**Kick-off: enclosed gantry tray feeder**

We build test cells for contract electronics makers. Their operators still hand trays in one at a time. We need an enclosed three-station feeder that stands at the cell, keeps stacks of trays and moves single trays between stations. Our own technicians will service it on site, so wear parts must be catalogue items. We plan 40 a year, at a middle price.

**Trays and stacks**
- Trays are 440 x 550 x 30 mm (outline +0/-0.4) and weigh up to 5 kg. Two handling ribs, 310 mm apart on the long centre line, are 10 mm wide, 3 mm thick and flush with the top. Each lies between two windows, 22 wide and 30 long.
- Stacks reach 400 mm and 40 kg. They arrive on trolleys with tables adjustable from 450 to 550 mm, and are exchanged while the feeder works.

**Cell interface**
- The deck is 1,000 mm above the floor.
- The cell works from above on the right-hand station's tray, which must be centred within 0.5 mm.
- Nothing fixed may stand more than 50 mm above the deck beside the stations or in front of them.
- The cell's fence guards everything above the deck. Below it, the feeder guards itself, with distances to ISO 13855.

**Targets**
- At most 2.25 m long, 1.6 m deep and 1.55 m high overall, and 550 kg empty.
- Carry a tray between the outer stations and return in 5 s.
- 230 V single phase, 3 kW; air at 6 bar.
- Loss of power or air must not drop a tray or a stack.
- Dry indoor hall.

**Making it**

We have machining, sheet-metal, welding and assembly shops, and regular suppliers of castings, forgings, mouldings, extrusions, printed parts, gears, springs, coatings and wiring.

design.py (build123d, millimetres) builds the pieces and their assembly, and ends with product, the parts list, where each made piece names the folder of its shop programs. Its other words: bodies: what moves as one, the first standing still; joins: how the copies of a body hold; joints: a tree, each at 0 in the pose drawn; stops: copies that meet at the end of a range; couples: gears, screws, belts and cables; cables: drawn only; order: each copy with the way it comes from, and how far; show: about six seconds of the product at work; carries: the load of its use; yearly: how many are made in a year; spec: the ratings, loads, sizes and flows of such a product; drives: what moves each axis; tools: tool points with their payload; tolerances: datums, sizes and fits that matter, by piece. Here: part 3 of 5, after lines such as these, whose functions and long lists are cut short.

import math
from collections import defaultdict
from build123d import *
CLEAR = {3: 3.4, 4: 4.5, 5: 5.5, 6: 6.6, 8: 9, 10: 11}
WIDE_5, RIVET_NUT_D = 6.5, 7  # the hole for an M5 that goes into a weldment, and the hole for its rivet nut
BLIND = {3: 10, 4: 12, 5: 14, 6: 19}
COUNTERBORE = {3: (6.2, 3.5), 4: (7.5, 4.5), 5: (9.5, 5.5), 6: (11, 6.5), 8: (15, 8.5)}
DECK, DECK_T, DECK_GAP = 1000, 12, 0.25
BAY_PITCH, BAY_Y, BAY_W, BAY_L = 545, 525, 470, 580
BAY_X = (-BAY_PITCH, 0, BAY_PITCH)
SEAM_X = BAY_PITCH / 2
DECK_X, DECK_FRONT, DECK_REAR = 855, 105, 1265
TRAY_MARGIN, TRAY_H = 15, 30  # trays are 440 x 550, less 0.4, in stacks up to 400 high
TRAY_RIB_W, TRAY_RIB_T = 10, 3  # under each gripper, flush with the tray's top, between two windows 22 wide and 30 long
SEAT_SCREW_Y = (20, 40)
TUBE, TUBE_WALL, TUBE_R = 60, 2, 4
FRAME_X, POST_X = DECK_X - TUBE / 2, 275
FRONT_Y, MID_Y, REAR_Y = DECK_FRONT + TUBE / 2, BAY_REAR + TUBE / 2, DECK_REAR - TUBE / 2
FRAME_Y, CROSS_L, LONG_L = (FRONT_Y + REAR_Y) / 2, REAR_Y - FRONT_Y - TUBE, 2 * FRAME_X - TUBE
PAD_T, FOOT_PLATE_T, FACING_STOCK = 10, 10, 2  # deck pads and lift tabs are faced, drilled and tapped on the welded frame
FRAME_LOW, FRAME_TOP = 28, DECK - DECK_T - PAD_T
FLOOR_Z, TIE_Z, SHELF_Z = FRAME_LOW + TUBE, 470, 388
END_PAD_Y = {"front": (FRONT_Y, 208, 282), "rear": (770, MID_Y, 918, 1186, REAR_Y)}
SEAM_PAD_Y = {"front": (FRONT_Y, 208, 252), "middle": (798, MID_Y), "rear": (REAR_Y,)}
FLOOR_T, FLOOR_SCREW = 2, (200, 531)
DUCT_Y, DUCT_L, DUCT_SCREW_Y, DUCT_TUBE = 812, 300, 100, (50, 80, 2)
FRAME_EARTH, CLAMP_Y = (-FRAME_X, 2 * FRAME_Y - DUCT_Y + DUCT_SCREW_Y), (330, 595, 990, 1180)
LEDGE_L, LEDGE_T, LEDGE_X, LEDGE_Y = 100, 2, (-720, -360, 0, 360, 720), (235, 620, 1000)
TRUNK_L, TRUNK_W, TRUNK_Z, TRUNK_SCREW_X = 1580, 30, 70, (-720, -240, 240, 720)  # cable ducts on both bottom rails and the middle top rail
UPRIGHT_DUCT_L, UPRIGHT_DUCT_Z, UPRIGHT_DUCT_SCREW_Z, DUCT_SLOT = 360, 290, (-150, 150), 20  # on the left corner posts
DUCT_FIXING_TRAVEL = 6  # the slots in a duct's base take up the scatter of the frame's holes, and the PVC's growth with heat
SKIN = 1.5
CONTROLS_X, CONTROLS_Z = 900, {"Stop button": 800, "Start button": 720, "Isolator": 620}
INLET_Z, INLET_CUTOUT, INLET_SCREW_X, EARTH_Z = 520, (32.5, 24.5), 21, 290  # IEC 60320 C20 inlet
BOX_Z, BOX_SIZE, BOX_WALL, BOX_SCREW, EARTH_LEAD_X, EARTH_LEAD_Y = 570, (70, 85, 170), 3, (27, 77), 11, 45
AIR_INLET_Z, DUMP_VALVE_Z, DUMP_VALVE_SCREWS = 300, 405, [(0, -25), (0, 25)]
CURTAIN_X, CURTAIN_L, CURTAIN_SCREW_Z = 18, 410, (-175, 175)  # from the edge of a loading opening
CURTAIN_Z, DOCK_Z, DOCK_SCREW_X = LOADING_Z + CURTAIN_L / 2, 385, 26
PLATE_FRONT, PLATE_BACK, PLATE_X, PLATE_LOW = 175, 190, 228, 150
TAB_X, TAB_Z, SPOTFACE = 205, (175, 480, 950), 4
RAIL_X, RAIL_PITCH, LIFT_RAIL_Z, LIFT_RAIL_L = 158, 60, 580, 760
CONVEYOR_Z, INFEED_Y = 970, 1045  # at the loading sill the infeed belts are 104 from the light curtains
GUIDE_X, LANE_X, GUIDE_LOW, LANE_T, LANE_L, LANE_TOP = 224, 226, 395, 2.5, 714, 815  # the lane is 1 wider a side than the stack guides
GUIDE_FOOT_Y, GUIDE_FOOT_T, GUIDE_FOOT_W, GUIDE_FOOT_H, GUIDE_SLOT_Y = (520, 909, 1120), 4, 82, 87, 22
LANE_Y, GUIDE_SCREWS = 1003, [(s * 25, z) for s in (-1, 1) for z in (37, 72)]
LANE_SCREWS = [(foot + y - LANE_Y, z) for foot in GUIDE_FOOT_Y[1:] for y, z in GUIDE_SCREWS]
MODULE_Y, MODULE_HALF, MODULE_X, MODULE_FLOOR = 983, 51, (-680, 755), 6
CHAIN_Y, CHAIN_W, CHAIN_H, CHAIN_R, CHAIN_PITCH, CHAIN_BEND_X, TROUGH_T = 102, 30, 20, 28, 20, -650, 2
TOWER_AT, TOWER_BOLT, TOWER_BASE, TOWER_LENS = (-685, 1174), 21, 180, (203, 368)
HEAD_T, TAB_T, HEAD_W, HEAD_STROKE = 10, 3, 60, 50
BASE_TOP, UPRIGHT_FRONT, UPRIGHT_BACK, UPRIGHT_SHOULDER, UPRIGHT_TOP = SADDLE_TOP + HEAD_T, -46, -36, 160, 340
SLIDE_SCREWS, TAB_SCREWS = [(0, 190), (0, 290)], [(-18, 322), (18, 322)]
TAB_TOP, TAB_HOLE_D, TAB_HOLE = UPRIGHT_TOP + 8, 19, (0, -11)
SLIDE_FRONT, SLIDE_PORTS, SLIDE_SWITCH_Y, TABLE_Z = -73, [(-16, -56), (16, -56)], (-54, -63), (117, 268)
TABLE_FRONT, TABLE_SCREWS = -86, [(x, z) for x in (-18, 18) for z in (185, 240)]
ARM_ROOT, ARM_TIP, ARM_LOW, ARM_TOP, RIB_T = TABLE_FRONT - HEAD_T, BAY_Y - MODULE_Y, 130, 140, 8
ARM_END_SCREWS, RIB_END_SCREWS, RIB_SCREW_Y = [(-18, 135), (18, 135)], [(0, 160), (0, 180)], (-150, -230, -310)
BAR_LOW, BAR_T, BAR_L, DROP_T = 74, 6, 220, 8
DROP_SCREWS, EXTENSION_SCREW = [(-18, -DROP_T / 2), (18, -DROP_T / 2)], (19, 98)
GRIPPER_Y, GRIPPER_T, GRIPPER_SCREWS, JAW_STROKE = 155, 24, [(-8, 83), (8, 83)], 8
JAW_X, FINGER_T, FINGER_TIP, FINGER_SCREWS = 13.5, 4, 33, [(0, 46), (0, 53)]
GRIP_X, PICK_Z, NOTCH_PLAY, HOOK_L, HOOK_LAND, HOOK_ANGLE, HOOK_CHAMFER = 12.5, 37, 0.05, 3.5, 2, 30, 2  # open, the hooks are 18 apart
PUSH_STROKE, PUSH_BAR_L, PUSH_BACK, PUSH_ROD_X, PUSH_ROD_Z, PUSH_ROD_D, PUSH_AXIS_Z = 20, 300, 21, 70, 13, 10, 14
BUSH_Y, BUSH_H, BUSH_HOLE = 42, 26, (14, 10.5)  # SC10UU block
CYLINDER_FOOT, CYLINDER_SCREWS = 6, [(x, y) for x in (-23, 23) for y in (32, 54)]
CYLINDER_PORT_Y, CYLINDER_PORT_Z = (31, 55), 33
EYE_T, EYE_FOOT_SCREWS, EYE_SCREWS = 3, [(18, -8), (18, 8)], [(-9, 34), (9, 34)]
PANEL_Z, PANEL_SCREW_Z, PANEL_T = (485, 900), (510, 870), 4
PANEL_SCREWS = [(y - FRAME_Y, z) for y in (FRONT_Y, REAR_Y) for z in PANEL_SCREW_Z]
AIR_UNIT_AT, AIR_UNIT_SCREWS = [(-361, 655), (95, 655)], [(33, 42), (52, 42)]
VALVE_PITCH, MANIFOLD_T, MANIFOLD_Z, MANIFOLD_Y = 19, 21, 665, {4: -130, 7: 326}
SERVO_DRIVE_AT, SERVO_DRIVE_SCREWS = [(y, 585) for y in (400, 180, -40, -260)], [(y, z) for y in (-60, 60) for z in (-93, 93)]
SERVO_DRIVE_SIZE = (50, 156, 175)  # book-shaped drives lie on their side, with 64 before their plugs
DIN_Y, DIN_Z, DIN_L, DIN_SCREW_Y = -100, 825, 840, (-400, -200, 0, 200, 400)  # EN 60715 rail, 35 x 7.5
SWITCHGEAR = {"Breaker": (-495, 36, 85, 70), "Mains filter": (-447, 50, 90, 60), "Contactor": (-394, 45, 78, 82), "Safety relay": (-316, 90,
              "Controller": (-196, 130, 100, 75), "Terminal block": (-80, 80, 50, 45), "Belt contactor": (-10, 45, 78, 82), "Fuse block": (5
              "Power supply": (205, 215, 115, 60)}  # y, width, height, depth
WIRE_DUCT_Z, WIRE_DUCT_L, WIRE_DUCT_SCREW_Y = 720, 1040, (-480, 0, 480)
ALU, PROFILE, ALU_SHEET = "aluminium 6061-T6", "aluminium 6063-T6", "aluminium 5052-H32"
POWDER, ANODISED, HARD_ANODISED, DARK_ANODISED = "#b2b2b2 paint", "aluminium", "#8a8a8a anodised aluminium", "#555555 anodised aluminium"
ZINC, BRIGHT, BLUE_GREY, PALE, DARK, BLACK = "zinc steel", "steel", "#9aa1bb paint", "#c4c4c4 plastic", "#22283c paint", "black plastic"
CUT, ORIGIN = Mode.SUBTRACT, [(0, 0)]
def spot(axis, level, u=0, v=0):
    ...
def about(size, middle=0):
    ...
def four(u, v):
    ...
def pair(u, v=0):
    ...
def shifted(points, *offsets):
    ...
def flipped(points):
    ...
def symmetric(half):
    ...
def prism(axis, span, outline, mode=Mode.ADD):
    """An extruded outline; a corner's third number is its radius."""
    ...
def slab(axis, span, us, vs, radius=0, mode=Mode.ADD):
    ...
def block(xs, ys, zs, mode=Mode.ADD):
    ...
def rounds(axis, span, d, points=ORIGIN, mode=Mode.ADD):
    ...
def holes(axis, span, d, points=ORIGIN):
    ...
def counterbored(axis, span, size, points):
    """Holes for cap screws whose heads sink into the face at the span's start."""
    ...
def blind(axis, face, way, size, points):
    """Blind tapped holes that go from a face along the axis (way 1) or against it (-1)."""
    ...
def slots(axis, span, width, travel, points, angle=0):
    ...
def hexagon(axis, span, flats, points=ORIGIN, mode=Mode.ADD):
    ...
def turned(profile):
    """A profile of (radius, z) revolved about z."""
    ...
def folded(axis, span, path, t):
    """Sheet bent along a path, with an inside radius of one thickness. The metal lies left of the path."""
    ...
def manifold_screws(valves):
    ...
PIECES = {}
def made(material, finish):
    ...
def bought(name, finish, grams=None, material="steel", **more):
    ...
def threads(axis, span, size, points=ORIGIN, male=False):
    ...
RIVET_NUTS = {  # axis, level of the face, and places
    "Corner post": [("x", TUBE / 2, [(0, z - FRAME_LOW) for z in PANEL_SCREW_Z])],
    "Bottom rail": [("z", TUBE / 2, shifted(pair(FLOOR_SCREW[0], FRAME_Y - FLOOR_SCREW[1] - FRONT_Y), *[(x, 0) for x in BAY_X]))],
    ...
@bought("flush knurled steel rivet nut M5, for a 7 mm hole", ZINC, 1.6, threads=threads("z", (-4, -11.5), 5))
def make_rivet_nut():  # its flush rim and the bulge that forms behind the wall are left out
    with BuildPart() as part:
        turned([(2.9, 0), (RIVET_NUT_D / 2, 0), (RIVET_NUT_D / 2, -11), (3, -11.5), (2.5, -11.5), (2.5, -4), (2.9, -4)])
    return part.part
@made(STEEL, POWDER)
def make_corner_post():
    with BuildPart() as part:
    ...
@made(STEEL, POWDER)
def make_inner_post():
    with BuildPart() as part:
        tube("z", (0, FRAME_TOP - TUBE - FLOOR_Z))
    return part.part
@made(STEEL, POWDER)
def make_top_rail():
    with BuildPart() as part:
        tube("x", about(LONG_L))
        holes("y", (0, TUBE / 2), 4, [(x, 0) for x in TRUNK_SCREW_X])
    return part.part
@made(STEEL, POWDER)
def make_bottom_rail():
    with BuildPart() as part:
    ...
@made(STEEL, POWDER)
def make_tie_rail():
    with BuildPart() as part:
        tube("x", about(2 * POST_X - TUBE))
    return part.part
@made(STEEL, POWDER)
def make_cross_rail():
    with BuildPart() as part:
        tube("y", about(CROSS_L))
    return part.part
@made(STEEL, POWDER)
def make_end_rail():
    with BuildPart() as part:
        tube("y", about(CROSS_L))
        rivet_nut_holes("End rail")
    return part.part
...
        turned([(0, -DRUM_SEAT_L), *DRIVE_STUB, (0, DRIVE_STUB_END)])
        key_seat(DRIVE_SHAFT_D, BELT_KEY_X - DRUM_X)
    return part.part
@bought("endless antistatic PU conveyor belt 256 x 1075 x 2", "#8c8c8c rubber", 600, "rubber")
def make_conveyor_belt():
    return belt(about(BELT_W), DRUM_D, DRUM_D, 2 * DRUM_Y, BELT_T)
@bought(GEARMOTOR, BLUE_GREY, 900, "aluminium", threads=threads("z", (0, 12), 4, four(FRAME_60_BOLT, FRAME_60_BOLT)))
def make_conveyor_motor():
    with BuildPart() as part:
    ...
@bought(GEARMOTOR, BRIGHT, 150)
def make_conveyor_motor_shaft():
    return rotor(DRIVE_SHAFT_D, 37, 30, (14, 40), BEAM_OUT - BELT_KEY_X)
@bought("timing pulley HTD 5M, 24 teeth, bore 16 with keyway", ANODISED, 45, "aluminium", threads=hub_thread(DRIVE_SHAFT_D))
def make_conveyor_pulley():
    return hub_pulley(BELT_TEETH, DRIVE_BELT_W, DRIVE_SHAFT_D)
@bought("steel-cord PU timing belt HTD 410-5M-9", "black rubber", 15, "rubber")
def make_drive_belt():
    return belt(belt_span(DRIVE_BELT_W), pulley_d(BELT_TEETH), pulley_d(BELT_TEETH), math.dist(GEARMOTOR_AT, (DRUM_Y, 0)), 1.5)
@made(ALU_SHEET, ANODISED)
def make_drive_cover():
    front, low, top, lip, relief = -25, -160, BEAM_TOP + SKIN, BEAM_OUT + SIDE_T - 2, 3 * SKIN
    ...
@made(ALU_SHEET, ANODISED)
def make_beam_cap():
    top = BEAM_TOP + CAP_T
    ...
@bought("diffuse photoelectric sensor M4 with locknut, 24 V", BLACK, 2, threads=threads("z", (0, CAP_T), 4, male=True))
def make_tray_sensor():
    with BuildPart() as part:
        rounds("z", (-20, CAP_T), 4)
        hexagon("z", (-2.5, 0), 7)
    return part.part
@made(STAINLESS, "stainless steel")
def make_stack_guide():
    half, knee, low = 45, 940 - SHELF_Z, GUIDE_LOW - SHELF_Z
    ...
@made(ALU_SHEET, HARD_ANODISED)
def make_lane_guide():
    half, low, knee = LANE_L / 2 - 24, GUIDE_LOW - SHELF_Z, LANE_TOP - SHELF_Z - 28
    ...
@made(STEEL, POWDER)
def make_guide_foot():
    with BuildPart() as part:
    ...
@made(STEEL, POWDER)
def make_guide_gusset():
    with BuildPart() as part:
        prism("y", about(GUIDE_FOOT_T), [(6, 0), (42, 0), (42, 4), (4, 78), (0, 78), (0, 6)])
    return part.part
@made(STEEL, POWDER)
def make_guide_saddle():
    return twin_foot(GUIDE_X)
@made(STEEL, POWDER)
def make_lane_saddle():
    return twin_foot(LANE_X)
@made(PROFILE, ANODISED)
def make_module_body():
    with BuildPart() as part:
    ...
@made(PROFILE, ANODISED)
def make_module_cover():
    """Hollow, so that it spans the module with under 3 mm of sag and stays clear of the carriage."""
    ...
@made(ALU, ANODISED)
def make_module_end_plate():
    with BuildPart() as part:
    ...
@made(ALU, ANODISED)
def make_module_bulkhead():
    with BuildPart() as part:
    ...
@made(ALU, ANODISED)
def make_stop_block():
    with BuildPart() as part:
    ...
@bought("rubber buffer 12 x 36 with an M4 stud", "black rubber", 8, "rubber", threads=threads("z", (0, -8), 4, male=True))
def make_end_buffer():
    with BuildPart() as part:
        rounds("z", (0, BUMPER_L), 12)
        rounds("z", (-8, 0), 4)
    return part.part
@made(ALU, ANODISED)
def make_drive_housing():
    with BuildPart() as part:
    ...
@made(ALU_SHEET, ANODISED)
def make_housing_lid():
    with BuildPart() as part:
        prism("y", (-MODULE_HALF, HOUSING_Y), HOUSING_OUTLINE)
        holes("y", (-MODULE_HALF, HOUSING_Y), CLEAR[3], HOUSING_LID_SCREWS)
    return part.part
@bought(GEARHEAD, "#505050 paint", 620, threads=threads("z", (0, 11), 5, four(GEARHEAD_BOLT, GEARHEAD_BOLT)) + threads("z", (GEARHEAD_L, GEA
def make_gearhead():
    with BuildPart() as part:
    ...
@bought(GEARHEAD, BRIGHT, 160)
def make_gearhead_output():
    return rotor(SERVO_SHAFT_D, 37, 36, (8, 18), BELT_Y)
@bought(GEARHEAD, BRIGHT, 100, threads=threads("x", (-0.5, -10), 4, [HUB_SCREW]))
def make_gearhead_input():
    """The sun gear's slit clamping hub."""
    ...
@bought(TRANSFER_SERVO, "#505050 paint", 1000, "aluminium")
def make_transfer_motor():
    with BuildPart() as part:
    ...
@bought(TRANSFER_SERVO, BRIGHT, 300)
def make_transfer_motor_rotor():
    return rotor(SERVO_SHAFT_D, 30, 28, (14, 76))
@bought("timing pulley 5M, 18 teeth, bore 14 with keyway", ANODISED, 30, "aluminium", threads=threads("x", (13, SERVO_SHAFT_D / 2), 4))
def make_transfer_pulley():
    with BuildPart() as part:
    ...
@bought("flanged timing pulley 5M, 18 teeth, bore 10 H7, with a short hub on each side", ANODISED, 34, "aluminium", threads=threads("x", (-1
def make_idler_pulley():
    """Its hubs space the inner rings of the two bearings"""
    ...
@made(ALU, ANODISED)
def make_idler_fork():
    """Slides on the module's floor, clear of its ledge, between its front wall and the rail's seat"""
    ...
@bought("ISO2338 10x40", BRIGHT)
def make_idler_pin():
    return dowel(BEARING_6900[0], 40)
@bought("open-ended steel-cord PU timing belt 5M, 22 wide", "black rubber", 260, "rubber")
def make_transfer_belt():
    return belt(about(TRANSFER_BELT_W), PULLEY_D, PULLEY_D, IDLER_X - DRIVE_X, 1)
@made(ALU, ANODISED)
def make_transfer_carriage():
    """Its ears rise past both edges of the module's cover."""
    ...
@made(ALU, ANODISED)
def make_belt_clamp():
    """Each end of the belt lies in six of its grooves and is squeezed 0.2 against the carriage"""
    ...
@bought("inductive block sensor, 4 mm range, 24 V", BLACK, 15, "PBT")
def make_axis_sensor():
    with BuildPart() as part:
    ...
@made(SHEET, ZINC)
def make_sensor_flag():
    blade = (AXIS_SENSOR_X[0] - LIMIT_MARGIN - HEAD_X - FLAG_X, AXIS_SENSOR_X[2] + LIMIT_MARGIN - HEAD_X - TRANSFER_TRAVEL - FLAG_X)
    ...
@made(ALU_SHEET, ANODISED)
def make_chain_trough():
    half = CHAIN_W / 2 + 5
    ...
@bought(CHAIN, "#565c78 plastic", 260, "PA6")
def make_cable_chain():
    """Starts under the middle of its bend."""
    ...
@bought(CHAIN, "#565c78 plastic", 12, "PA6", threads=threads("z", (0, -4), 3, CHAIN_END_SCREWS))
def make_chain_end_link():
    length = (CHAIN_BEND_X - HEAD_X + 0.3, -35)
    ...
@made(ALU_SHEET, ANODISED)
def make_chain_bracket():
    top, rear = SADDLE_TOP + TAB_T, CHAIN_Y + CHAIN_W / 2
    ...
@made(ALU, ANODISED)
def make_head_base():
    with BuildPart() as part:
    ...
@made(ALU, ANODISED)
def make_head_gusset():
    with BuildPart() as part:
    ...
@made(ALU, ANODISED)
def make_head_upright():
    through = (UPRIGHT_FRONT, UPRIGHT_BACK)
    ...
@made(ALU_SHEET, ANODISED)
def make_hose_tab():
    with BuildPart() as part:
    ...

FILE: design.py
@bought("rubber grommet for a 19 mm hole in 3 mm sheet", "#a0a0a0 rubber", 1.4, "rubber")
def make_grommet():
    r, t = TAB_HOLE_D / 2, TAB_T / 2
    with BuildPart() as part:
        turned([(r, t), (r + 1.5, t), (r + 1.5, t + 1.5), (r - 3, t + 1.5), (r - 3, -t - 2), (r - 0.5, -t - 2), (r + 0.8, -t), (r, -t)])
    return part.part


# At full payload the arm asks 22 N m of its guide in pitch, and 7 N m in yaw at the transfer's 3 m/s2.
AIR_SLIDE = "rodless air slide cylinder, 20 mm bore x 50, with recirculating ball guide for 50 N m in pitch and yaw, shock absorber, pilot check valve and two magnetic switches"
SLIDE_CAP_Z = UPRIGHT_TOP - 8


@bought(AIR_SLIDE, BLUE_GREY, 780, "aluminium", threads=threads("y", (UPRIGHT_FRONT, UPRIGHT_FRONT - BLIND[5]), 5, SLIDE_SCREWS))
def make_slide_body():
    side = [(31, UPRIGHT_FRONT), (31, -52), (28, -52), (28, -56), (31, -56), (31, -61), (28, -61), (28, -65), (31, -65), (31, SLIDE_FRONT), (16, SLIDE_FRONT), (18, SLIDE_FRONT - 4)]
    with BuildPart() as part:
        prism("z", (TABLE_Z[0], UPRIGHT_TOP), symmetric(side))
        block(about(62), (TABLE_FRONT + 2, UPRIGHT_FRONT), (TABLE_Z[0] - 10, TABLE_Z[0]))  # the table stops on this cap and on the lug at the top
        block(about(24), (TABLE_FRONT + 2, -64), (SLIDE_CAP_Z, UPRIGHT_TOP + 5))
        block((-44, -31), (-72, -58), (UPRIGHT_TOP - 14, UPRIGHT_TOP))
        rounds("z", (UPRIGHT_TOP - 50, UPRIGHT_TOP + 32), 10, [(-38, -65)])  # shock absorber
        hexagon("z", (UPRIGHT_TOP, UPRIGHT_TOP + 5), 12, [(-38, -65)])
        rounds("z", (UPRIGHT_TOP, UPRIGHT_TOP + 8), 13, SLIDE_PORTS)  # flow controls
        holes("y", (SLIDE_FRONT - 4, SLIDE_FRONT - 2), 6, [(0, z) for z in range(150, 311, 40)])  # the guide rail's screws
        blind("y", UPRIGHT_FRONT, -1, 5, SLIDE_SCREWS)
    return part.part


@bought(AIR_SLIDE, BLUE_GREY, 420, "aluminium", threads=threads("y", (TABLE_FRONT, TABLE_FRONT + 8.2), 5, TABLE_SCREWS))
def make_slide_table():
    striker = UPRIGHT_TOP - 50 - HEAD_STROKE
    with BuildPart() as part:
        prism("z", TABLE_Z, symmetric([(31, TABLE_FRONT), (31, SLIDE_FRONT - 0.4), (16.3, SLIDE_FRONT - 0.4), (18.2, SLIDE_FRONT - 4.1)]))
        block(about(14), (TABLE_FRONT, SLIDE_FRONT - 4.5), (TABLE_Z[1], SLIDE_CAP_Z - HEAD_STROKE))
        prism("z", (striker - 24, striker), [(-31, TABLE_FRONT), (-31, SLIDE_FRONT - 1), (-33, SLIDE_FRONT - 1), (-33, -60), (-43, -60), (-43, TABLE_FRONT)])  # meets the shock absorber
        holes("y", (TABLE_FRONT, TABLE_FRONT + 8.2), 5, TABLE_SCREWS)
    return part.part


@made(ALU, ANODISED)
def make_arm_adapter():
    with BuildPart() as part:
        slab("y", (ARM_ROOT, TABLE_FRONT), about(HEAD_W), (124, 266), 3)
        counterbored("y", (ARM_ROOT, TABLE_FRONT), 5, TABLE_SCREWS)
        holes("y", (ARM_ROOT, TABLE_FRONT), CLEAR[5], [(0, 208), (0, 250)])
        counterbored("y", (TABLE_FRONT, ARM_ROOT), 4, ARM_END_SCREWS + RIB_END_SCREWS)
    return part.part


@made(ALU, ANODISED)
def make_arm():
    through = (ARM_LOW, ARM_TOP)
    with BuildPart() as part:
        block(about(HEAD_W), (ARM_TIP, ARM_ROOT), through)
        slots("z", through, 12, 90, shifted(pair(17), (0, -180), (0, -295)), 90)
        holes("z", through, 21, [(0, -400)])
        holes("z", through, CLEAR[4], [(0, y) for y in RIB_SCREW_Y])
        blind("y", ARM_ROOT, -1, 4, ARM_END_SCREWS)
        blind("y", ARM_TIP, 1, 4, ARM_END_SCREWS)
    return part.part


@made(ALU, ANODISED)
def make_arm_rib():
    with BuildPart() as part:
        prism("x", about(RIB_T), [(ARM_ROOT, ARM_TOP), (ARM_ROOT, 195), (ARM_ROOT - 8, 195), (-355, 150), (-355, ARM_TOP)])
        blind("y", ARM_ROOT, -1, 4, RIB_END_SCREWS)
        blind("z", ARM_TOP, 1, 4, [(0, y) for y in RIB_SCREW_Y])
    return part.part


@made(ALU, ANODISED)
def make_drop_plate():
    through = (-DROP_T, 0)
    with BuildPart() as part:
        block(about(HEAD_W), through, (BAR_LOW + BAR_T, ARM_TOP + 1))
        holes("y", through, CLEAR[4], ARM_END_SCREWS)
        holes("y", through, 15, pair(17, 113))
        holes("y", through, 7, [(0, 102), (0, 122)])
        blind("z", BAR_LOW + BAR_T, 1, 4, DROP_SCREWS)
    return part.part


@made(ALU, ANODISED)
def make_gripper_bar():
    with BuildPart() as part:
        slab("z", (0, BAR_T), about(HEAD_W), about(BAR_L), 5)
        for y in (-42, 42):
            slab("z", (0, BAR_T), about(34), about(48, y), 4, CUT)
        holes("z", (0, BAR_T), CLEAR[4], DROP_SCREWS)
        holes("z", (0, BAR_T), 4, four(*EXTENSION_SCREW))
    return part.part


@made(ALU, ANODISED)
def make_gripper_extension():
    end = GRIPPER_Y - GRIPPER_T / 2
    with BuildPart() as part:
        prism("z", (0, BAR_T), symmetric([(HEAD_W / 2, 70, 4), (HEAD_W / 2, 122, 4), (16, 130, 6), (16, end)]))
        slots("z", (0, BAR_T), CLEAR[4], 30, pair(*EXTENSION_SCREW), 90)
        holes("z", (0, BAR_T), CLEAR[4], [(0, 112)])
        blind("y", end, -1, 3, shifted(GRIPPER_SCREWS, (0, -BAR_LOW - BAR_T)))
    return part.part


GRIPPER = "double-acting long-stroke parallel air gripper cylinder, 16 mm bore, 16 mm stroke, 34 N, with magnetic switch, and pilot check valve with hand release on its closing port"


@bought(GRIPPER, BLUE_GREY, 125, "aluminium")
def make_gripper_body():
    with BuildPart() as part:
        slab("z", (64, 111), about(30), about(GRIPPER_T), 3)
        block(about(20), about(11), (111, 122))  # pilot check valve
        block(about(2 * JAW_X + 16), about(16), (57, 64))
        holes("z", (90, 111), 4, pair(14) + [(0, -11), (0, 11)])  # switch grooves
        holes("y", about(GRIPPER_T), CLEAR[3], GRIPPER_SCREWS)
        for s in (-1, 1):
            way = (s * (JAW_X - 5 - JAW_STROKE), s * (JAW_X + 6))
            block(way, about(8.1), (57, 59), CUT)
            block(way, about(12.1), (59, 62.1), CUT)
    return part.part


@bought(GRIPPER, BRIGHT, 8, threads=threads("x", (JAW_X, JAW_X - 5), 3, FINGER_SCREWS))
def make_gripper_jaw():
    with BuildPart() as part:
        block((JAW_X - 5, JAW_X), about(8), (43, 59))
        block((JAW_X - 5, JAW_X + 6), about(12), (59, 62))
        holes("x", (0, JAW_X), 3, FINGER_SCREWS)
    return part.part


@made(ALU, ANODISED)
def make_finger():
    """The floor of its notch clamps the edge of the tray's rib. The flat lands above and below keep the tray level, and carry it if the air fails."""
    root, low, high = GRIP_X - JAW_X, PICK_Z, PICK_Z + TRAY_RIB_T + NOTCH_PLAY
    land, tip, ramp = root - HOOK_LAND, root - HOOK_L, (HOOK_L - HOOK_LAND) * math.tan(math.radians(HOOK_ANGLE))
    notch = [(tip, high + ramp), (land, high), (root, high), (root, low), (land, low), (tip, low - ramp)]
    with BuildPart() as part:
        prism("y", about(16), [(tip + HOOK_CHAMFER, FINGER_TIP), (FINGER_T, FINGER_TIP), (FINGER_T, 56.5), (0, 56.5), (0, 42.8), (tip, 42.8), *notch, (tip, FINGER_TIP + HOOK_CHAMFER)])
        holes("x", (0, FINGER_T), CLEAR[3], FINGER_SCREWS)
    return part.part


# ======== Pushers, deck sensors and signal tower
PUSH_BAR_SCREWS = [*pair(PUSH_ROD_X, PUSH_ROD_Z), (0, PUSH_AXIS_Z)]
PUSH_FACE, PUSH_TOE = PUSH_BACK - 10, PUSH_STROKE - TRAY_MARGIN
PUSH_BAR_Z, PUSH_CHAMFER = (3, 24), 4
PUSH_SECTION = [(PUSH_TOE, PUSH_BAR_Z[0]), (PUSH_BACK, PUSH_BAR_Z[0]), (PUSH_BACK, PUSH_BAR_Z[1]), (PUSH_FACE + PUSH_CHAMFER, PUSH_BAR_Z[1]),
                (PUSH_FACE, PUSH_BAR_Z[1] - PUSH_CHAMFER), (PUSH_FACE, 8), (PUSH_TOE, 8)]


@made(ALU, ANODISED)
def make_pusher_bar():
    """At the end of their strokes, the toes of the four bars close round the top tray's rim."""
    end, top = PUSH_BAR_L / 2, PUSH_BAR_Z[1]
    corner = [(end, top - 10), (end, top), (end - 10, top)]
    with BuildPart() as part:
        prism("x", about(PUSH_BAR_L), PUSH_SECTION)
        for outline in (corner, flipped(corner)):
            prism("y", (PUSH_TOE, PUSH_BACK), outline, CUT)
        counterbored("y", (PUSH_FACE, PUSH_BACK), 4, PUSH_BAR_SCREWS)
    return part.part


@bought("hardened linear shaft 10 g6 x 60, one end tapped M4", BRIGHT, 35, threads=threads("y", (0, BLIND[4]), 4))
def make_pusher_rod():  # on the inner strip it ends 6.5 short of the middle bay's trays
    with BuildPart() as part:
        rounds("y", (0, 60), PUSH_ROD_D - 0.04)
        chamfer(part.edges().filter_by(GeomType.CIRCLE), 0.5)
        blind("y", 0, 1, 4, ORIGIN)
    return part.part


@bought("linear ball bearing block SC10UU", BLUE_GREY, 90, "aluminium")
def make_bushing_block():
    with BuildPart() as part:
        prism("y", about(35), symmetric([(20, 0), (20, 8), (19, 9), (19, 12), (20, 13), (20, BUSH_H - 4), (9, BUSH_H - 4), (6, BUSH_H)]))
        holes("y", about(35), PUSH_ROD_D, [(0, PUSH_ROD_Z)])
        holes("z", (0, BUSH_H), CLEAR[4], four(*BUSH_HOLE))
    return part.part


PUSH_CYLINDER = "compact air cylinder, 16 mm bore x 20, foot mounted, with magnetic switches and two swivel elbows"


@bought(PUSH_CYLINDER, ANODISED, 95, "aluminium")
def make_pusher_cylinder():
    with BuildPart() as part:
        prism("y", (26, 62), symmetric([(14, 0), (14, 28), (12, 30), (8, 30), (8, 26), (4, 26), (4, 30)]))
        block(about(60), (26, 60), (0, CYLINDER_FOOT))
        rounds("z", about(7, CYLINDER_PORT_Z), 7, [(0, y) for y in CYLINDER_PORT_Y])
        holes("y", (26, 32), 8.1, [(0, PUSH_AXIS_Z)])
        holes("y", (52 - PUSH_STROKE, 58), 16, [(0, PUSH_AXIS_Z)])
        holes("z", (0, CYLINDER_FOOT), CLEAR[4], CYLINDER_SCREWS)
    return part.part


@bought(PUSH_CYLINDER, BRIGHT, 18, threads=threads("y", (PUSH_BACK, PUSH_BACK + BLIND[4]), 4))
def make_pusher_piston():
    with BuildPart() as part:
        rounds("y", (PUSH_BACK, 52), 8)
        rounds("y", (52, 58), 15.9)
        blind("y", PUSH_BACK, 1, 4, ORIGIN)
    return part.part


@made(ALU_SHEET, DARK_ANODISED)
def make_sensor_bracket():
    with BuildPart() as part:
        folded("y", about(32), [(0, 41), (0, 0), (29, 0)], EYE_T)
        slots("z", (0, EYE_T), CLEAR[3], 8, EYE_FOOT_SCREWS)
        slots("x", (0, EYE_T), CLEAR[3], 20, shifted(EYE_SCREWS, (0, -10)), 90)
    return part.part


@bought("laser sensor with background suppression, 24 V", PALE, 20, "PBT", threads=threads("x", (EYE_T, EYE_T + 8), 3, EYE_SCREWS))
def make_deck_sensor():
    with BuildPart() as part:
        slab("z", (28, 40), (EYE_T, 24), about(31), 2)
        rounds("x", (24, 25), 8, pair(6, 34))
        holes("x", (EYE_T, EYE_T + 8), 3, EYE_SCREWS)
    return part.part


STACK_EYE_SCREWS = [(0, y - sum(SEAT_SCREW_Y) / 2) for y in SEAT_SCREW_Y]


@bought("flat laser sensor with background suppression, 24 V", PALE, 20, "PBT")
def make_stack_sensor():
    """Finds the top of the middle bay's stack as it rises"""
    with BuildPart() as part:
        slab("z", (-12, 0), about(24), about(32), 2)
        rounds("x", (-13, -12), 8, pair(5, -6))
        holes("z", (-12, 0), CLEAR[4], STACK_EYE_SCREWS)
    return part.part


TOWER = "LED signal tower 50 mm, 24 V 3 W, on a pole foot"


@bought(TOWER, BLUE_GREY, 260, "aluminium")
def make_tower_foot():
    with BuildPart() as part:
        turned([(7, 0), (36, 0), (36, 5), (20, 5), (20, 50), (12.5, 50), (12.5, 97), (14, 97), (24, TOWER_BASE), (25, TOWER_BASE), (25, TOWER_LENS[0]), (0, TOWER_LENS[0]), (0, TOWER_BASE), (7, TOWER_BASE)])
        holes("z", (0, 5), CLEAR[4], four(TOWER_BOLT, TOWER_BOLT))
    return part.part


@bought(TOWER, BLACK, 160, "PC")
def make_tower_lens():
    return ring(44, 50, TOWER_LENS[1] - TOWER_LENS[0])


@bought(TOWER, BLUE_GREY, 20, "ABS")
def make_tower_cap():
    with BuildPart() as part:
        rounds("z", (0, 14), 50)
        fillet(part.edges().sort_by(Axis.Z)[-1], 9)
    return part.part


# ======== Air and control panels
def panel():
    slab("x", (0, PANEL_T), about(DECK_REAR - DECK_FRONT), PANEL_Z, 3)
    holes("x", (0, PANEL_T), WIDE_5, PANEL_SCREWS)


@made(ALU_SHEET, HARD_ANODISED)
def make_air_panel():
    with BuildPart() as part:
        panel()
        holes("x", (0, PANEL_T), 4, shifted(AIR_UNIT_SCREWS, *AIR_UNIT_AT))
        for valves, y in MANIFOLD_Y.items():
            holes("x", (0, PANEL_T), 4, shifted(manifold_screws(valves), (y, MANIFOLD_Z)))
        slots("x", (0, PANEL_T), 5, 12, [(544, 550), (544, 526)])
    return part.part


def elbow(x, y, z, reach):
    """A push-in elbow that leaves a port along y and points down."""
    rounds("y", (y, y + reach), 13, [(x, z)])
    hexagon("y", (y, y + reach / 3), 17, [(x, z)])
    rounds("z", (z - 16, z + 8), 15, [(x, y + reach)])
    rounds("z", (z - 30, z - 16), 19, [(x, y + reach)])


@bought("air filter, regulator and lubricator G1/4 with gauge and venting shut-off valve", BLUE_GREY, 750, "aluminium")
def make_air_unit():
    out, second = 32, 84
    bowls = [(out, 0), (out, second)]
    with BuildPart() as part:
        block((0, 2), (24, 61), (-10, 50))
        block((2, 46), (24, 61), about(24))
        for _, y in bowls:
            slab("z", (-20, 18), about(50, out), about(52, y), 8)
        rounds("z", (-112, -20), 52, bowls)
        fillet(part.edges().group_by(Axis.Z)[0], 8)
        rounds("z", (-32, -20), 55, bowls)
        rounds("z", (18, 38), 36, bowls[:1])
        rounds("z", (38, 70), 27, bowls[:1])  # regulator knob
        hexagon("z", (18, 28), 24, bowls[1:])
        rounds("z", (28, 42), 15, bowls[1:])  # oil sight dome
        rounds("x", (46, 62), 14, [(38, -4)])
        rounds("x", (62, 80), 56, [(38, -4)])  # gauge
        holes("x", (78, 80), 48, [(38, -4)])
        rounds("y", (-62, -26), 24, [(out, 0)])
        elbow(out, -62, 0, -28)
        elbow(out, second + 26, 0, 22)
        holes("x", (0, 2), CLEAR[4], AIR_UNIT_SCREWS)
    return part.part


def manifold(valves, doubles):
    with BuildPart() as part:
        block((0, MANIFOLD_T), (-22, (valves - 1) * VALVE_PITCH + 22), about(58))
        for k in range(valves):
            y = k * VALVE_PITCH
            block((MANIFOLD_T, 49), about(18, y), about(64))
            rounds("x", (49, 52), 9, [(y, -9), (y, 9)])
            for s in (1, -1)[:1 + (k < doubles)]:
                block((24, 46), about(16, y), (s * 32, s * 70))  # solenoid
                block((46, 68), about(15, y), (s * 50, s * 68))  # its plug
                rounds("z", (s * 70, s * 76), 11, [(35, y)])
        elbow(11, -22, 0, -26)
        rounds("y", (-38, -22), 11, [(11, -20), (11, 20)])  # silencers
        holes("x", (0, MANIFOLD_T), CLEAR[4], manifold_screws(valves))
    return part.part


@bought("manifold with four 5/2 solenoid valves, 24 V 2.5 W, and eight sensor inputs", BLUE_GREY, 850, "aluminium")
def make_pusher_manifold():
    return manifold(4, 2)


@bought("manifold with seven 5/2 solenoid valves, 24 V 2.5 W", BLUE_GREY, 1400, "aluminium")
def make_head_manifold():
    return manifold(7, 3)


DIN_SCREWS, WIRE_DUCT_SCREWS = [(DIN_Y + y, DIN_Z) for y in DIN_SCREW_Y], [(y, WIRE_DUCT_Z) for y in WIRE_DUCT_SCREW_Y]


@made(ALU_SHEET, "aluminium")
def make_control_panel():  # left bare, to earth what it carries
    with BuildPart() as part:
        panel()
        slab("x", (0, PANEL_T), about(DECK_REAR - DECK_FRONT), (PANEL_Z[1] - 10, FRAME_TOP - TUBE + 7), 3)  # laps the top rail
        slab("x", (0, PANEL_T), about(44, FRAME_Y - MID_Y - TUBE + 6), (PANEL_Z[1], FRAME_TOP), 6, CUT)  # for the overhead duct's leads
        holes("x", (0, PANEL_T), 4, shifted(SERVO_DRIVE_SCREWS, *SERVO_DRIVE_AT) + DIN_SCREWS + WIRE_DUCT_SCREWS)
    return part.part


@bought("servo drive 230 V 750 W, 5 A rated, 15 A peak, with 24 V logic and brake supply, dynamic brake, safe torque off and side mounting plate", "#404448 plastic", 1200, "PC-ABS V0")
def make_servo_drive():
    thick, deep, high = SERVO_DRIVE_SIZE
    with BuildPart() as part:
        block((0, 3), about(deep), about(high + 23))
        slab("x", (3, 3 + thick), about(deep), about(high), 3)
        for k in range(8):
            block((thick - 5, thick + 3), about(4, 8 * k + 10), about(high - 20), CUT)
        holes("x", (0, 3), CLEAR[4], SERVO_DRIVE_SCREWS)
    return part.part


@bought("top-hat mounting rail 35 x 7.5 x 840", ZINC, 280)
def make_mounting_rail():
    half = [(0, 13.5), (6.5, 13.5), (6.5, 17.5), (7.5, 17.5), (7.5, 12.5), (1, 12.5)]
    with BuildPart() as part:
        prism("y", about(DIN_L), half + [(x, -z) for x, z in half[::-1]])
        holes("x", (0, 1), CLEAR[4], [(y, 0) for y in DIN_SCREW_Y])
    return part.part

def rail_device(name):
    """A case whose spring clip grips the mounting rail"""
    _, width, height, depth = SWITCHGEAR[name]
    half = [(7.5, 17.5), (6.5, 17.5), (6.5, 15), (3, 15), (3, height / 2), (depth - 18, height / 2), (depth - 18, height / 2 - 14), (depth, height / 2 - 14)]
    with BuildPart() as part:
        prism("y", about(width), half + [(x, -z) for x, z in half[::-1]])
    return part.part


@bought("two-pole circuit breaker C16 230 V, with rail clip", PALE, 230, "PA6 V0")
def make_breaker():
    return rail_device("Breaker")


@bought("mains filter 230 V 16 A, with rail clip", ZINC, 400)
def make_mains_filter():
    return rail_device("Mains filter")


@bought("contactor 18 A with 24 V coil and rail clip", PALE, 370, "PA6 V0")
def make_contactor():
    return rail_device("Contactor")


@bought("contactor 18 A with 24 V coil, mirror contact and rail clip, for 24 V DC loads", PALE, 370, "PA6 V0")
def make_belt_contactor():
    return rail_device("Belt contactor")


@bought("electronic fuse block 24 V, eight channels of 1 to 10 A, with rail clip", PALE, 160, "PA6 V0")
def make_fuse_block():
    return rail_device("Fuse block")


@bought("flat enclosed power supply 230 V to 24 V 15 A, 215 x 115 x 50, with terminal cover and rail clip", ZINC, 1000, "aluminium")
def make_power_supply():
    return rail_device("Power supply")


@bought("configurable safety relay 24 V, 20 inputs, muting, four instant and four delayed outputs, with rail clip", "yellow plastic", 420, "PA6 V0")
def make_safety_relay():
    return rail_device("Safety relay")


@bought("PLC 24 V with 48 inputs, 32 outputs, servo bus and rail clip", "#404448 plastic", 650, "PC-ABS V0")
def make_controller():
    return rail_device("Controller")


@bought("terminal block with earth terminals, eight 24 V fuses of 4 A, and rail clip", PALE, 220, "PA6 V0")
def make_terminal_block():
    return rail_device("Terminal block")


def slotted_duct(length, width, screws):  # its snap-on lid is left off
    last = (length // 2 - 10) // DUCT_SLOT * DUCT_SLOT
    with BuildPart() as part:
        block((0, 40), about(length), about(width))
        block((2, 40), about(length), about(width - 4), CUT)
        with Locations(*[(24, y, 0) for y in range(-last, last + 1, DUCT_SLOT)]):
            Box(32, 12, width, mode=CUT)
        slots("x", (0, 2), CLEAR[4], DUCT_FIXING_TRAVEL, [(y, 0) for y in screws])
    return part.part


@bought("slotted wiring duct 40 x 40 x 1040", PALE, 380, "PVC")
def make_wiring_duct():
    return slotted_duct(WIRE_DUCT_L, 40, WIRE_DUCT_SCREW_Y)


@bought("slotted wiring duct 30 x 40 x 1580", PALE, 480, "PVC")
def make_cable_duct():
    return slotted_duct(TRUNK_L, TRUNK_W, TRUNK_SCREW_X)


@bought("slotted wiring duct 30 x 40 x 360", PALE, 110, "PVC")
def make_upright_duct():
    return slotted_duct(UPRIGHT_DUCT_L, TRUNK_W, UPRIGHT_DUCT_SCREW_Z)


BARREL = [(0, -45), (10, -45), (10, -14), (11, -14), (11, 0)]
BARREL_THREAD = threads("z", (0, -14), 22, male=True)


@bought("emergency stop button 22 mm, two break contacts", "red plastic", 55, "PA6 V0", threads=BARREL_THREAD)
def make_stop_button():
    with BuildPart() as part:
        turned(BARREL + [(15, 0), (15, 12), (10, 12), (10, 20), (20, 20), (20, 27), (14, 32), (0, 32)])
    return part.part


@bought("start and reset push button 22 mm", "green plastic", 35, "PA6 V0", threads=BARREL_THREAD)
def make_start_button():
    with BuildPart() as part:
        turned(BARREL + [(15, 0), (15, 9), (11, 9), (11, 12), (0, 12)])
    return part.part


@bought("rotary main switch 230 V 20 A, 22 mm fixing", "red plastic", 110, "PA6 V0", threads=BARREL_THREAD)
def make_isolator():
    with BuildPart() as part:
        turned(BARREL + [(24, 0), (24, 10), (0, 10)])
        slab("z", (10, 26), about(10), about(44), 3)
    return part.part


@bought("panel nut M22 x 1.5", BLACK, 4, "PA6", threads=threads("z", (0, 6), 22))
def make_button_nut():
    with BuildPart() as part:
        hexagon("z", (0, 6), 27)
        holes("z", (0, 6), 22)
    return part.part


@bought("bulkhead air coupling M22 x 1.5 with a push-in outlet for 8 mm tube", ZINC, 110, "brass", threads=BARREL_THREAD)
def make_air_inlet():
    with BuildPart() as part:
        turned([(3, -45), *BARREL[1:], (14, 0), (14, 6), (6, 6), (6, 20), (3, 20)])
    return part.part


@bought("mains inlet socket IEC 60320 C20, 230 V 16 A, with earth", BLACK, 22, "PA6 V0")
def make_mains_inlet():
    with BuildPart() as part:
        slab("z", (-22, 0), about(INLET_CUTOUT[0] - 0.6), about(INLET_CUTOUT[1] - 0.6), 2)
        slab("z", (0, 3), about(53), about(30), 4)
        slab("z", (-17, 3), about(29), about(21), 3, CUT)
        holes("z", (0, 3), CLEAR[3], pair(INLET_SCREW_X))
    return part.part


@bought("insulating terminal box 170 x 70 x 85, with brass inserts and two cable grommets", PALE, 190, "ABS V0", threads=threads("y", (0, 9), 4, four(*BOX_SCREW)))
def make_terminal_box():
    """Encloses the backs of the inlet and the isolator, which stay live when the isolator is off"""
    width, depth, height = BOX_SIZE
    with BuildPart() as part:
        slab("y", (0, depth), about(width), about(height), 6)
        slab("y", (0, depth - BOX_WALL), about(width - 2 * BOX_WALL), about(height - 2 * BOX_WALL), 3, CUT)
        for x, z in four(*BOX_SCREW):
            slab("y", (0, depth), about(12, x), about(12, z), 4)
        holes("y", (0, 9), 4, four(*BOX_SCREW))
        holes("y", (depth - BOX_WALL, depth), 8, [(0, CONTROLS_Z["Isolator"] + 5 - BOX_Z)])
        holes("z", (-height / 2, 0), 4.2, [(EARTH_LEAD_X, EARTH_LEAD_Y - SKIN)])
    return part.part


@bought("monitored 3/2 soft-start and dump solenoid valve G1/4, 24 V 3 W, with silencer and two push-in outlets", BLUE_GREY, 380, "aluminium", threads=threads("y", (0, 9), 4, DUMP_VALVE_SCREWS))
def make_dump_valve():
    """Without current it shuts the supply and vents both air units"""
    with BuildPart() as part:
        slab("y", (0, 45), about(36), about(70), 3)
        slab("z", (35, 75), about(24), (6, 38), 3)  # solenoid
        rounds("z", (-65, -35), 16, [(0, 22)])  # silencer
        holes("y", (0, 9), 4, DUMP_VALVE_SCREWS)
    return part.part


def plain_nut(size, flats, height):
    with BuildPart() as part:
        hexagon("z", (0, height), flats)
        holes("z", (0, height), size)
    return part.part


@bought("ISO4032 M3", ZINC)
def make_small_nut():
    return plain_nut(3, 5.5, 2.4)


@bought("ISO4032 M5", ZINC)
def make_earth_nut():
    return plain_nut(5, 8, 4.7)


@bought("toothed earth ring terminal M5 for 2.5 mm2", ZINC, 0.8, "brass")
def make_earth_tag():  # lies on a spot that is masked from the powder
    with BuildPart() as part:
        slab("z", (0, 0.8), (-5, 14), about(10), 4)
        holes("z", (0, 0.8), 5.3)
    return part.part


@bought("safety light curtain bar 410 mm, 14 mm resolution, 8 ms, 24 V (sender or receiver)", "yellow paint", 450, "aluminium", threads=threads("y", (0, 9), 4, [(0, z) for z in CURTAIN_SCREW_Z]))
def make_light_curtain():
    """The belts stop in 50 ms, for which ISO 13855 asks 100"""
    with BuildPart() as part:
        slab("z", about(CURTAIN_L), about(28), (0, 30), 3)
        holes("y", (0, 9), 4, [(0, z) for z in CURTAIN_SCREW_Z])
    return part.part


@bought("coded two-channel RFID safety switch, 24 V", "yellow plastic", 60, "PBT", threads=threads("y", (0, -9), 4, pair(DOCK_SCREW_X)))
def make_muting_switch():
    """Reads the tag of a stack trolley that stands docked and shuts this opening"""
    with BuildPart() as part:
        slab("y", (-18, 0), about(72), about(25), 4)
        rounds("y", (0, 8), 9)  # cable sleeve
        holes("y", (-9, 0), 4, pair(DOCK_SCREW_X))
    return part.part


def cable_clamp(d, high):
    """Holds a cable that runs along y, so high above its foot"""
    with BuildPart() as part:
        slab("z", (0, 3), about(28), about(28), 3)
        slab("y", about(10), about(d + 6), (0, high + d / 2 + 3), 2)
        holes("y", about(10), d, [(0, high)])
    return part.part


@bought("self-adhesive cable clamp for 6 mm", BLACK, 4, "PA6")
def make_cable_clamp():
    return cable_clamp(6, 12)


@bought("self-adhesive cable clamp for 10 mm", BLACK, 4, "PA6")
def make_loom_clamp():
    return cable_clamp(10, 8)


# ======== Screws: the head bears on z = 0
SCREW_STANDARDS = {"Cap": "ISO4762", "Button": "ISO7380", "Countersunk": "ISO10642", "Set": "ISO4026"}
CAP_HEADS = {3: (5.5, 2.5), 4: (7, 3), 5: (8.5, 4), 6: (10, 5), 8: (13, 6), 10: (16, 8)}  # head and key
BUTTON_HEADS = {3: (5.7, 2), 4: (7.6, 2.5), 5: (9.5, 3)}


def make_screw(kind, size, length):
    r = size / 2
    shank = [(0, -length), (r - 0.4, -length), (r, 0.4 - length)]
    with BuildPart() as part:
        if kind == "Cap":
            (d, key), top = CAP_HEADS[size], size
            head = [(r, 0), (d / 2, 0), (d / 2, 0.9 * top), (0.45 * d, top)]
        elif kind == "Button":
            (d, key), top = BUTTON_HEADS[size], 0.55 * size
            head = [(r, 0), (d / 2, 0), (d / 2, 0.15 * top), (0.45 * d, 0.4 * top), (0.22 * d, top)]
        elif kind == "Countersunk":
            key, top, head = 0.6 * size, 0, [(r, -0.62 * size), (1.12 * size, 0)]
        else:
            key, top, head = r, 0, [(r, 0)]
        turned(shank + head + [(0, top)])
        hexagon("z", (top - 0.4 * size, top), key, mode=CUT)
    return part.part


# ======== Layout: where each copy goes, on which body, and in what order
PLACES, BODIES = defaultdict(list), defaultdict(list)
JOINS, JOINTS, STOPS, COUPLES, DRIVES, CABLES = [], [], [], [], [], []
HERE = Location()
FACING = {"+z": Rot(0, 0, 0), "-z": Rot(180, 0, 0), "+x": Rot(0, 90, 0), "-x": Rot(0, -90, 0), "+y": Rot(-90, 0, 0), "-y": Rot(90, 0, 0)}
ABOUT_TURN, UPSIDE_DOWN = Rot(0, 0, 180), Rot(0, 180, 0)
BOTH_WAYS = (HERE, ABOUT_TURN)


def facing(way, level, point=(0, 0)):
    """The place of a piece whose z axis points that way."""
    return Pos(*spot(way[1], level, *point)) * FACING[way]


def plain(vector):
    return [round(c, 4) + 0 for c in vector]


class Kit:
    """Pieces that go together one after another, in coordinates of their own."""

    def __init__(self, name, at=HERE, body="frame", steps=None):
        self.name, self.at, self.body, self.steps = name, at, body, [] if steps is None else steps

    def within(self, place=HERE, body=None):
        """The same run of steps, seen from another place."""
        return Kit(self.name, self.at * place, body or self.body, self.steps)

    def aside(self, name, place=HERE, body=None):
        """A group that is built on the bench."""
        return Kit(name, self.at * place, body or self.body)

    def point(self, *point):
        return plain((self.at * Pos(*point)).position)

    def way(self, way, length=1):
        return plain((self.at * FACING[way] * Pos(0, 0, length)).position - self.at.position)

    def copy(self, piece, place=HERE, body=None):
        PLACES[piece].append(self.at * place)
        name = f"{piece}-{len(PLACES[piece])}"
        BODIES[body or self.body].append(name)
        return name

    def step(self, names, *moves):
        """Moves are a way and a travel, once or more, from the place outward."""
        step = {"put": list(names)}
        if moves == ("wound",):
            step["in_place"] = "wound"  # endless belts slip on sideways while slack, and the chain is linked up in its trough
        elif len(moves) == 2:
            step |= {"from": self.way(moves[0]), "travel": moves[1]}
        elif moves:
            step["path"] = [self.way(*move) for move in zip(moves[::2], moves[1::2])]
        self.steps.append(step)
        return names

    def put(self, piece, place=HERE, *moves, body=None, **joined):
        name = self.copy(piece, place, body)
        self.step([name], *moves)
        JOINS.extend([name, other, kind] for kind, others in joined.items() for other in others)
        return name

    def add(self, group, *moves):
        self.steps.append({"group": group.name, "steps": group.steps})
        self.step(["@" + group.name], *moves)

    def screws(self, kind, size, length, way, level, points=ORIGIN, body=None, room=25, then=()):
        piece = f"{kind} screw M{size}x{length}"
        PIECES[piece] = {"bought": f"{SCREW_STANDARDS[kind]} M{size}x{length}", "finish": ZINC}
        self.step([self.copy(piece, facing(way, level, point), body) for point in points], way, length + room, *then)

    def dowels(self, piece, way, level, points, seat):
        pins = self.step([self.copy(piece, facing(way, level, point)) for point in points], way, 40)
        JOINS.extend([pin, seat, "press"] for pin in pins)
        return pins

    def joint(self, name, kind, at, way, on=None, **more):
        JOINTS.append({"name": name, "type": kind, "on": on or self.body, "moves": name, "at": self.point(*at), "axis": self.way(way), **more})
        return name

    def on(self, *points):
        """Points of a cable on this kit's body."""
        return [(self.body, self.point(*point)) for point in points]


def stops(joint, *ends):
    STOPS.extend({"joint": joint, "at": at, "between": between} for at, *between in ends)


def drive(joint, by, rated, peak, speed, brake=False):
    DRIVES.append({"joint": joint, "by": by, "rated": rated, "peak": peak, "speed": speed, "brake": brake})


def couple(follows, leads, between, **how):
    COUPLES.append({"follows": follows, "drive": leads, "between": between, **how})

def sunk(face, way, size):
    """The level of a counterbore's floor."""
    return face + way * COUNTERBORE[size][1]


def fit_frame(machine):
    frame = machine.aside("frame weldment")
    low, high, shelf = FRAME_LOW + TUBE / 2, FRAME_TOP - TUBE / 2, SHELF_Z - TUBE / 2
    columns, rows = (-FRAME_X, -POST_X, POST_X, FRAME_X), (FRONT_Y, REAR_Y)
    post, top, end_top, tie = {}, {}, {}, {}
    end_top[-FRAME_X] = frame.put("Cross rail", Pos(-FRAME_X, FRAME_Y, high))
    for y in rows:
        post[-FRAME_X, y] = frame.put("Corner post", Pos(-FRAME_X, y, FRAME_LOW) * ABOUT_TURN, "-x", 80, weld=[end_top[-FRAME_X]])
    bottom = [frame.put("Bottom rail", Pos(0, y, low) * turn, "+x", 80, weld=[post[-FRAME_X, y]]) for y, turn in zip(rows, BOTH_WAYS)]
    for y, rail, out in zip(rows, bottom, ("-y", "+y")):
        top[y] = frame.put("Top rail", Pos(0, y, high), "+z", 80, weld=[post[-FRAME_X, y]])
        post[FRAME_X, y] = frame.put("Corner post", Pos(FRAME_X, y, FRAME_LOW), "+x", 80, weld=[rail, top[y]])
        for x in columns[1:3]:
            post[x, y] = frame.put("Inner post", Pos(x, y, FLOOR_Z), out, 80, weld=[rail, top[y]])
        for bay, a, b in zip(BAY_X, columns, columns[1:]):
            tie[bay, y] = frame.put("Tie rail", Pos((a + b) / 2, y, TIE_Z if y == FRONT_Y else shelf), out, 80, weld=[post[a, y], post[b, y]])
    for x in columns:
        ends, outer = [post[x, y] for y in rows], abs(x) == FRAME_X
        frame.put("End rail" if outer else "Cross rail", Pos(x, FRAME_Y, low) * BOTH_WAYS[x < 0], "-z", 80, weld=ends if outer else bottom)
        frame.put("Shelf rail", Pos(x, FRAME_Y, shelf), "+x", FRAME_X + 80 - x, weld=ends)
    end_top[FRAME_X] = frame.put("Cross rail", Pos(FRAME_X, FRAME_Y, high), "+z", 80, weld=ends)
    top[MID_Y] = frame.put("Top rail", Pos(0, MID_Y, high), "+z", 80, weld=end_top.values())
    for s in (-1, 1):
        for row, ys in END_PAD_Y.items():
            frame.put(f"{row.title()} end pad", Pos(s * FRAME_X, ys[0], FRAME_TOP), "+z", 30, weld=[end_top[s * FRAME_X]])
        for (row, ys), y in zip(SEAM_PAD_Y.items(), (FRONT_Y, MID_Y, REAR_Y)):
            frame.put(f"{row.title()} seam pad", Pos(s * SEAM_X, ys[0], FRAME_TOP), "+z", 30, weld=[top[y]])
    for bay, a, b in zip(BAY_X, columns, columns[1:]):
        for s, x, outward, inward in ((-1, a, UPSIDE_DOWN, HERE), (1, b, HERE, UPSIDE_DOWN)):
            for z, seat, turn in zip(TAB_Z, (post[x, FRONT_Y], tie[bay, FRONT_Y], top[FRONT_Y]), (outward, inward, inward)):
                frame.put("Lift tab", Pos(bay + s * TAB_X, PLATE_FRONT, z) * turn, "+y", 200, weld=[seat])
            frame.put("Infeed bearer", Pos(bay + s * RAIL_X, INFEED_Y, SHELF_Z + 15), "+y", 320, weld=[tie[bay, REAR_Y]])
    corners = shifted(four(FRAME_X, REAR_Y - FRAME_Y), (0, FRAME_Y))
    for corner in corners:
        frame.put("Foot plate", Pos(*corner, FRAME_LOW), "-z", 30, weld=[post[corner]])
    for y, turn, s in zip(rows, BOTH_WAYS, (-1, 1)):
        for x in LEDGE_X:
            frame.put("Rim ledge", Pos(x, y + s * TUBE / 2, DECK) * turn, "+z", 60, weld=[top[y]])
        for along in LEDGE_Y:
            frame.put("Rim ledge", Pos(s * DECK_X, along, DECK) * Rot(0, 0, s * 90), "+z", 60, weld=[end_top[s * FRAME_X]])
    frame.put("Belt guard", HERE, "-y", 30, weld=bottom[:1])
    frame.put("Mains partition", Pos(TUBE_R - DECK_X, DECK_REAR), "+y", 40, weld=[post[-FRAME_X, REAR_Y]])
    for member, faces in RIVET_NUTS.items():  # set once the frame is coated
        for number, place in enumerate(PLACES[member], 1):
            for axis, face, points in faces:
                seat = frame.within(place)
                nuts = seat.step([seat.copy("Rivet nut", facing("+" + axis, face, point)) for point in points], "+" + axis, 60)
                JOINS.extend([nut, f"{member}-{number}", "crimp"] for nut in nuts)
    for k, corner in enumerate(corners):
        foot = frame.aside(f"foot {k + 1}", Pos(*corner))
        foot.put("Levelling foot")
        foot.put("Foot nut", facing("-z", FRAME_LOW - FOOT_PLATE_T), "+z", 70)
        frame.add(foot, "-z", 70)
    machine.add(frame)
    for x in BAY_X:
        floor = machine.put("Floor plate", Pos(x, FRAME_Y, FLOOR_Z), "+z", 20, "-y", 1200)
        for y in CLAMP_Y:
            machine.put("Cable clamp", Pos(x, y, FLOOR_Z + FLOOR_T), "+z", 30, glue=[floor])
    machine.screws("Button", 5, 12, "+z", FLOOR_Z + FLOOR_T, shifted(four(*FLOOR_SCREW), *[(x, FRAME_Y) for x in BAY_X]))
    machine.put("Earth tag", Pos(*FRAME_EARTH, FLOOR_Z) * ABOUT_TURN, "+z", 20)
    machine.screws("Button", 5, 12, "+z", FLOOR_Z + 0.8, [FRAME_EARTH])
    machine.put("Loom clamp", facing("-z", FRAME_TOP - TUBE, (FRAME_X - 10, MODULE_Y + CHAIN_Y)) * Rot(0, 0, 90), "-z", 20, glue=[end_top[FRAME_X]])
    for y, z, angle in ((DECK_FRONT, TRUNK_Z, -90), (DECK_REAR, TRUNK_Z, 90), (MID_Y + TUBE / 2, high, 90)):
        duct = machine.within(Pos(0, y, z) * Rot(0, 0, angle))
        duct.put("Cable duct", HERE, *(("+z", 100) if z == high else ("+x", 150)))
        duct.screws("Button", 4, 8, "+x", 2, [(x, 0) for x in TRUNK_SCREW_X])
    for y in rows:
        duct = machine.within(Pos(-DECK_X, y, UPRIGHT_DUCT_Z) * ABOUT_TURN * Rot(90, 0, 0))
        duct.put("Upright duct", HERE, "+x", 60)
        duct.screws("Button", 4, 8, "+x", 2, [(z, 0) for z in UPRIGHT_DUCT_SCREW_Z])
    machine.put("Hose duct", Pos(FRAME_X, DUCT_Y, FLOOR_Z), "+x", 80)
    machine.screws("Button", 5, 12, "+z", FLOOR_Z + DUCT_TUBE[2], [(FRAME_X, DUCT_Y + s * DUCT_SCREW_Y) for s in (-1, 1)], room=100)


def fit_guides(machine):
    shelf = machine.within(Pos(0, 0, SHELF_Z))
    for s, turn in ((1, HERE), (-1, ABOUT_TURN)):
        for y, x, piece in zip(GUIDE_FOOT_Y, (GUIDE_X, LANE_X, LANE_X), ("Guide saddle", "Lane saddle", "Lane saddle")):
            foot = shelf.aside(f"guide foot {len(PLACES['Guide foot']) + 1}", Pos(s * (BAY_PITCH + x), y) * turn)
            foot.put("Guide gusset", Pos(GUIDE_FOOT_T, 0, GUIDE_FOOT_T), "+z", 100, weld=[foot.put("Guide foot")])
            shelf.within(turn).add(foot, "+x", 120)
            shelf.put(piece, Pos(s * SEAM_X, y), "+z", 100, "+x", 1250)
        shelf.screws("Button", 5, 16, "+z", GUIDE_FOOT_T, [(s * x, y + t * GUIDE_SLOT_Y) for x in (POST_X, FRAME_X) for y in GUIDE_FOOT_Y for t in (-1, 1)], room=100)
    for x in BAY_X:
        for turn in BOTH_WAYS:
            stack = shelf.within(Pos(x, GUIDE_FOOT_Y[0]) * turn * Pos(GUIDE_X, 0))
            stack.put("Stack guide", HERE, "-x", 40, "+z", 650)
            stack.screws("Button", 5, 8, "-x", -SKIN, GUIDE_SCREWS)
            lane = shelf.within(Pos(x, LANE_Y) * turn * Pos(LANE_X, 0))
            lane.put("Lane guide", HERE, "-x", 20, "+y" if turn is HERE else "-y", 750)
            lane.screws("Button", 5, 8, "-x", -LANE_T, LANE_SCREWS if turn is HERE else flipped(LANE_SCREWS))
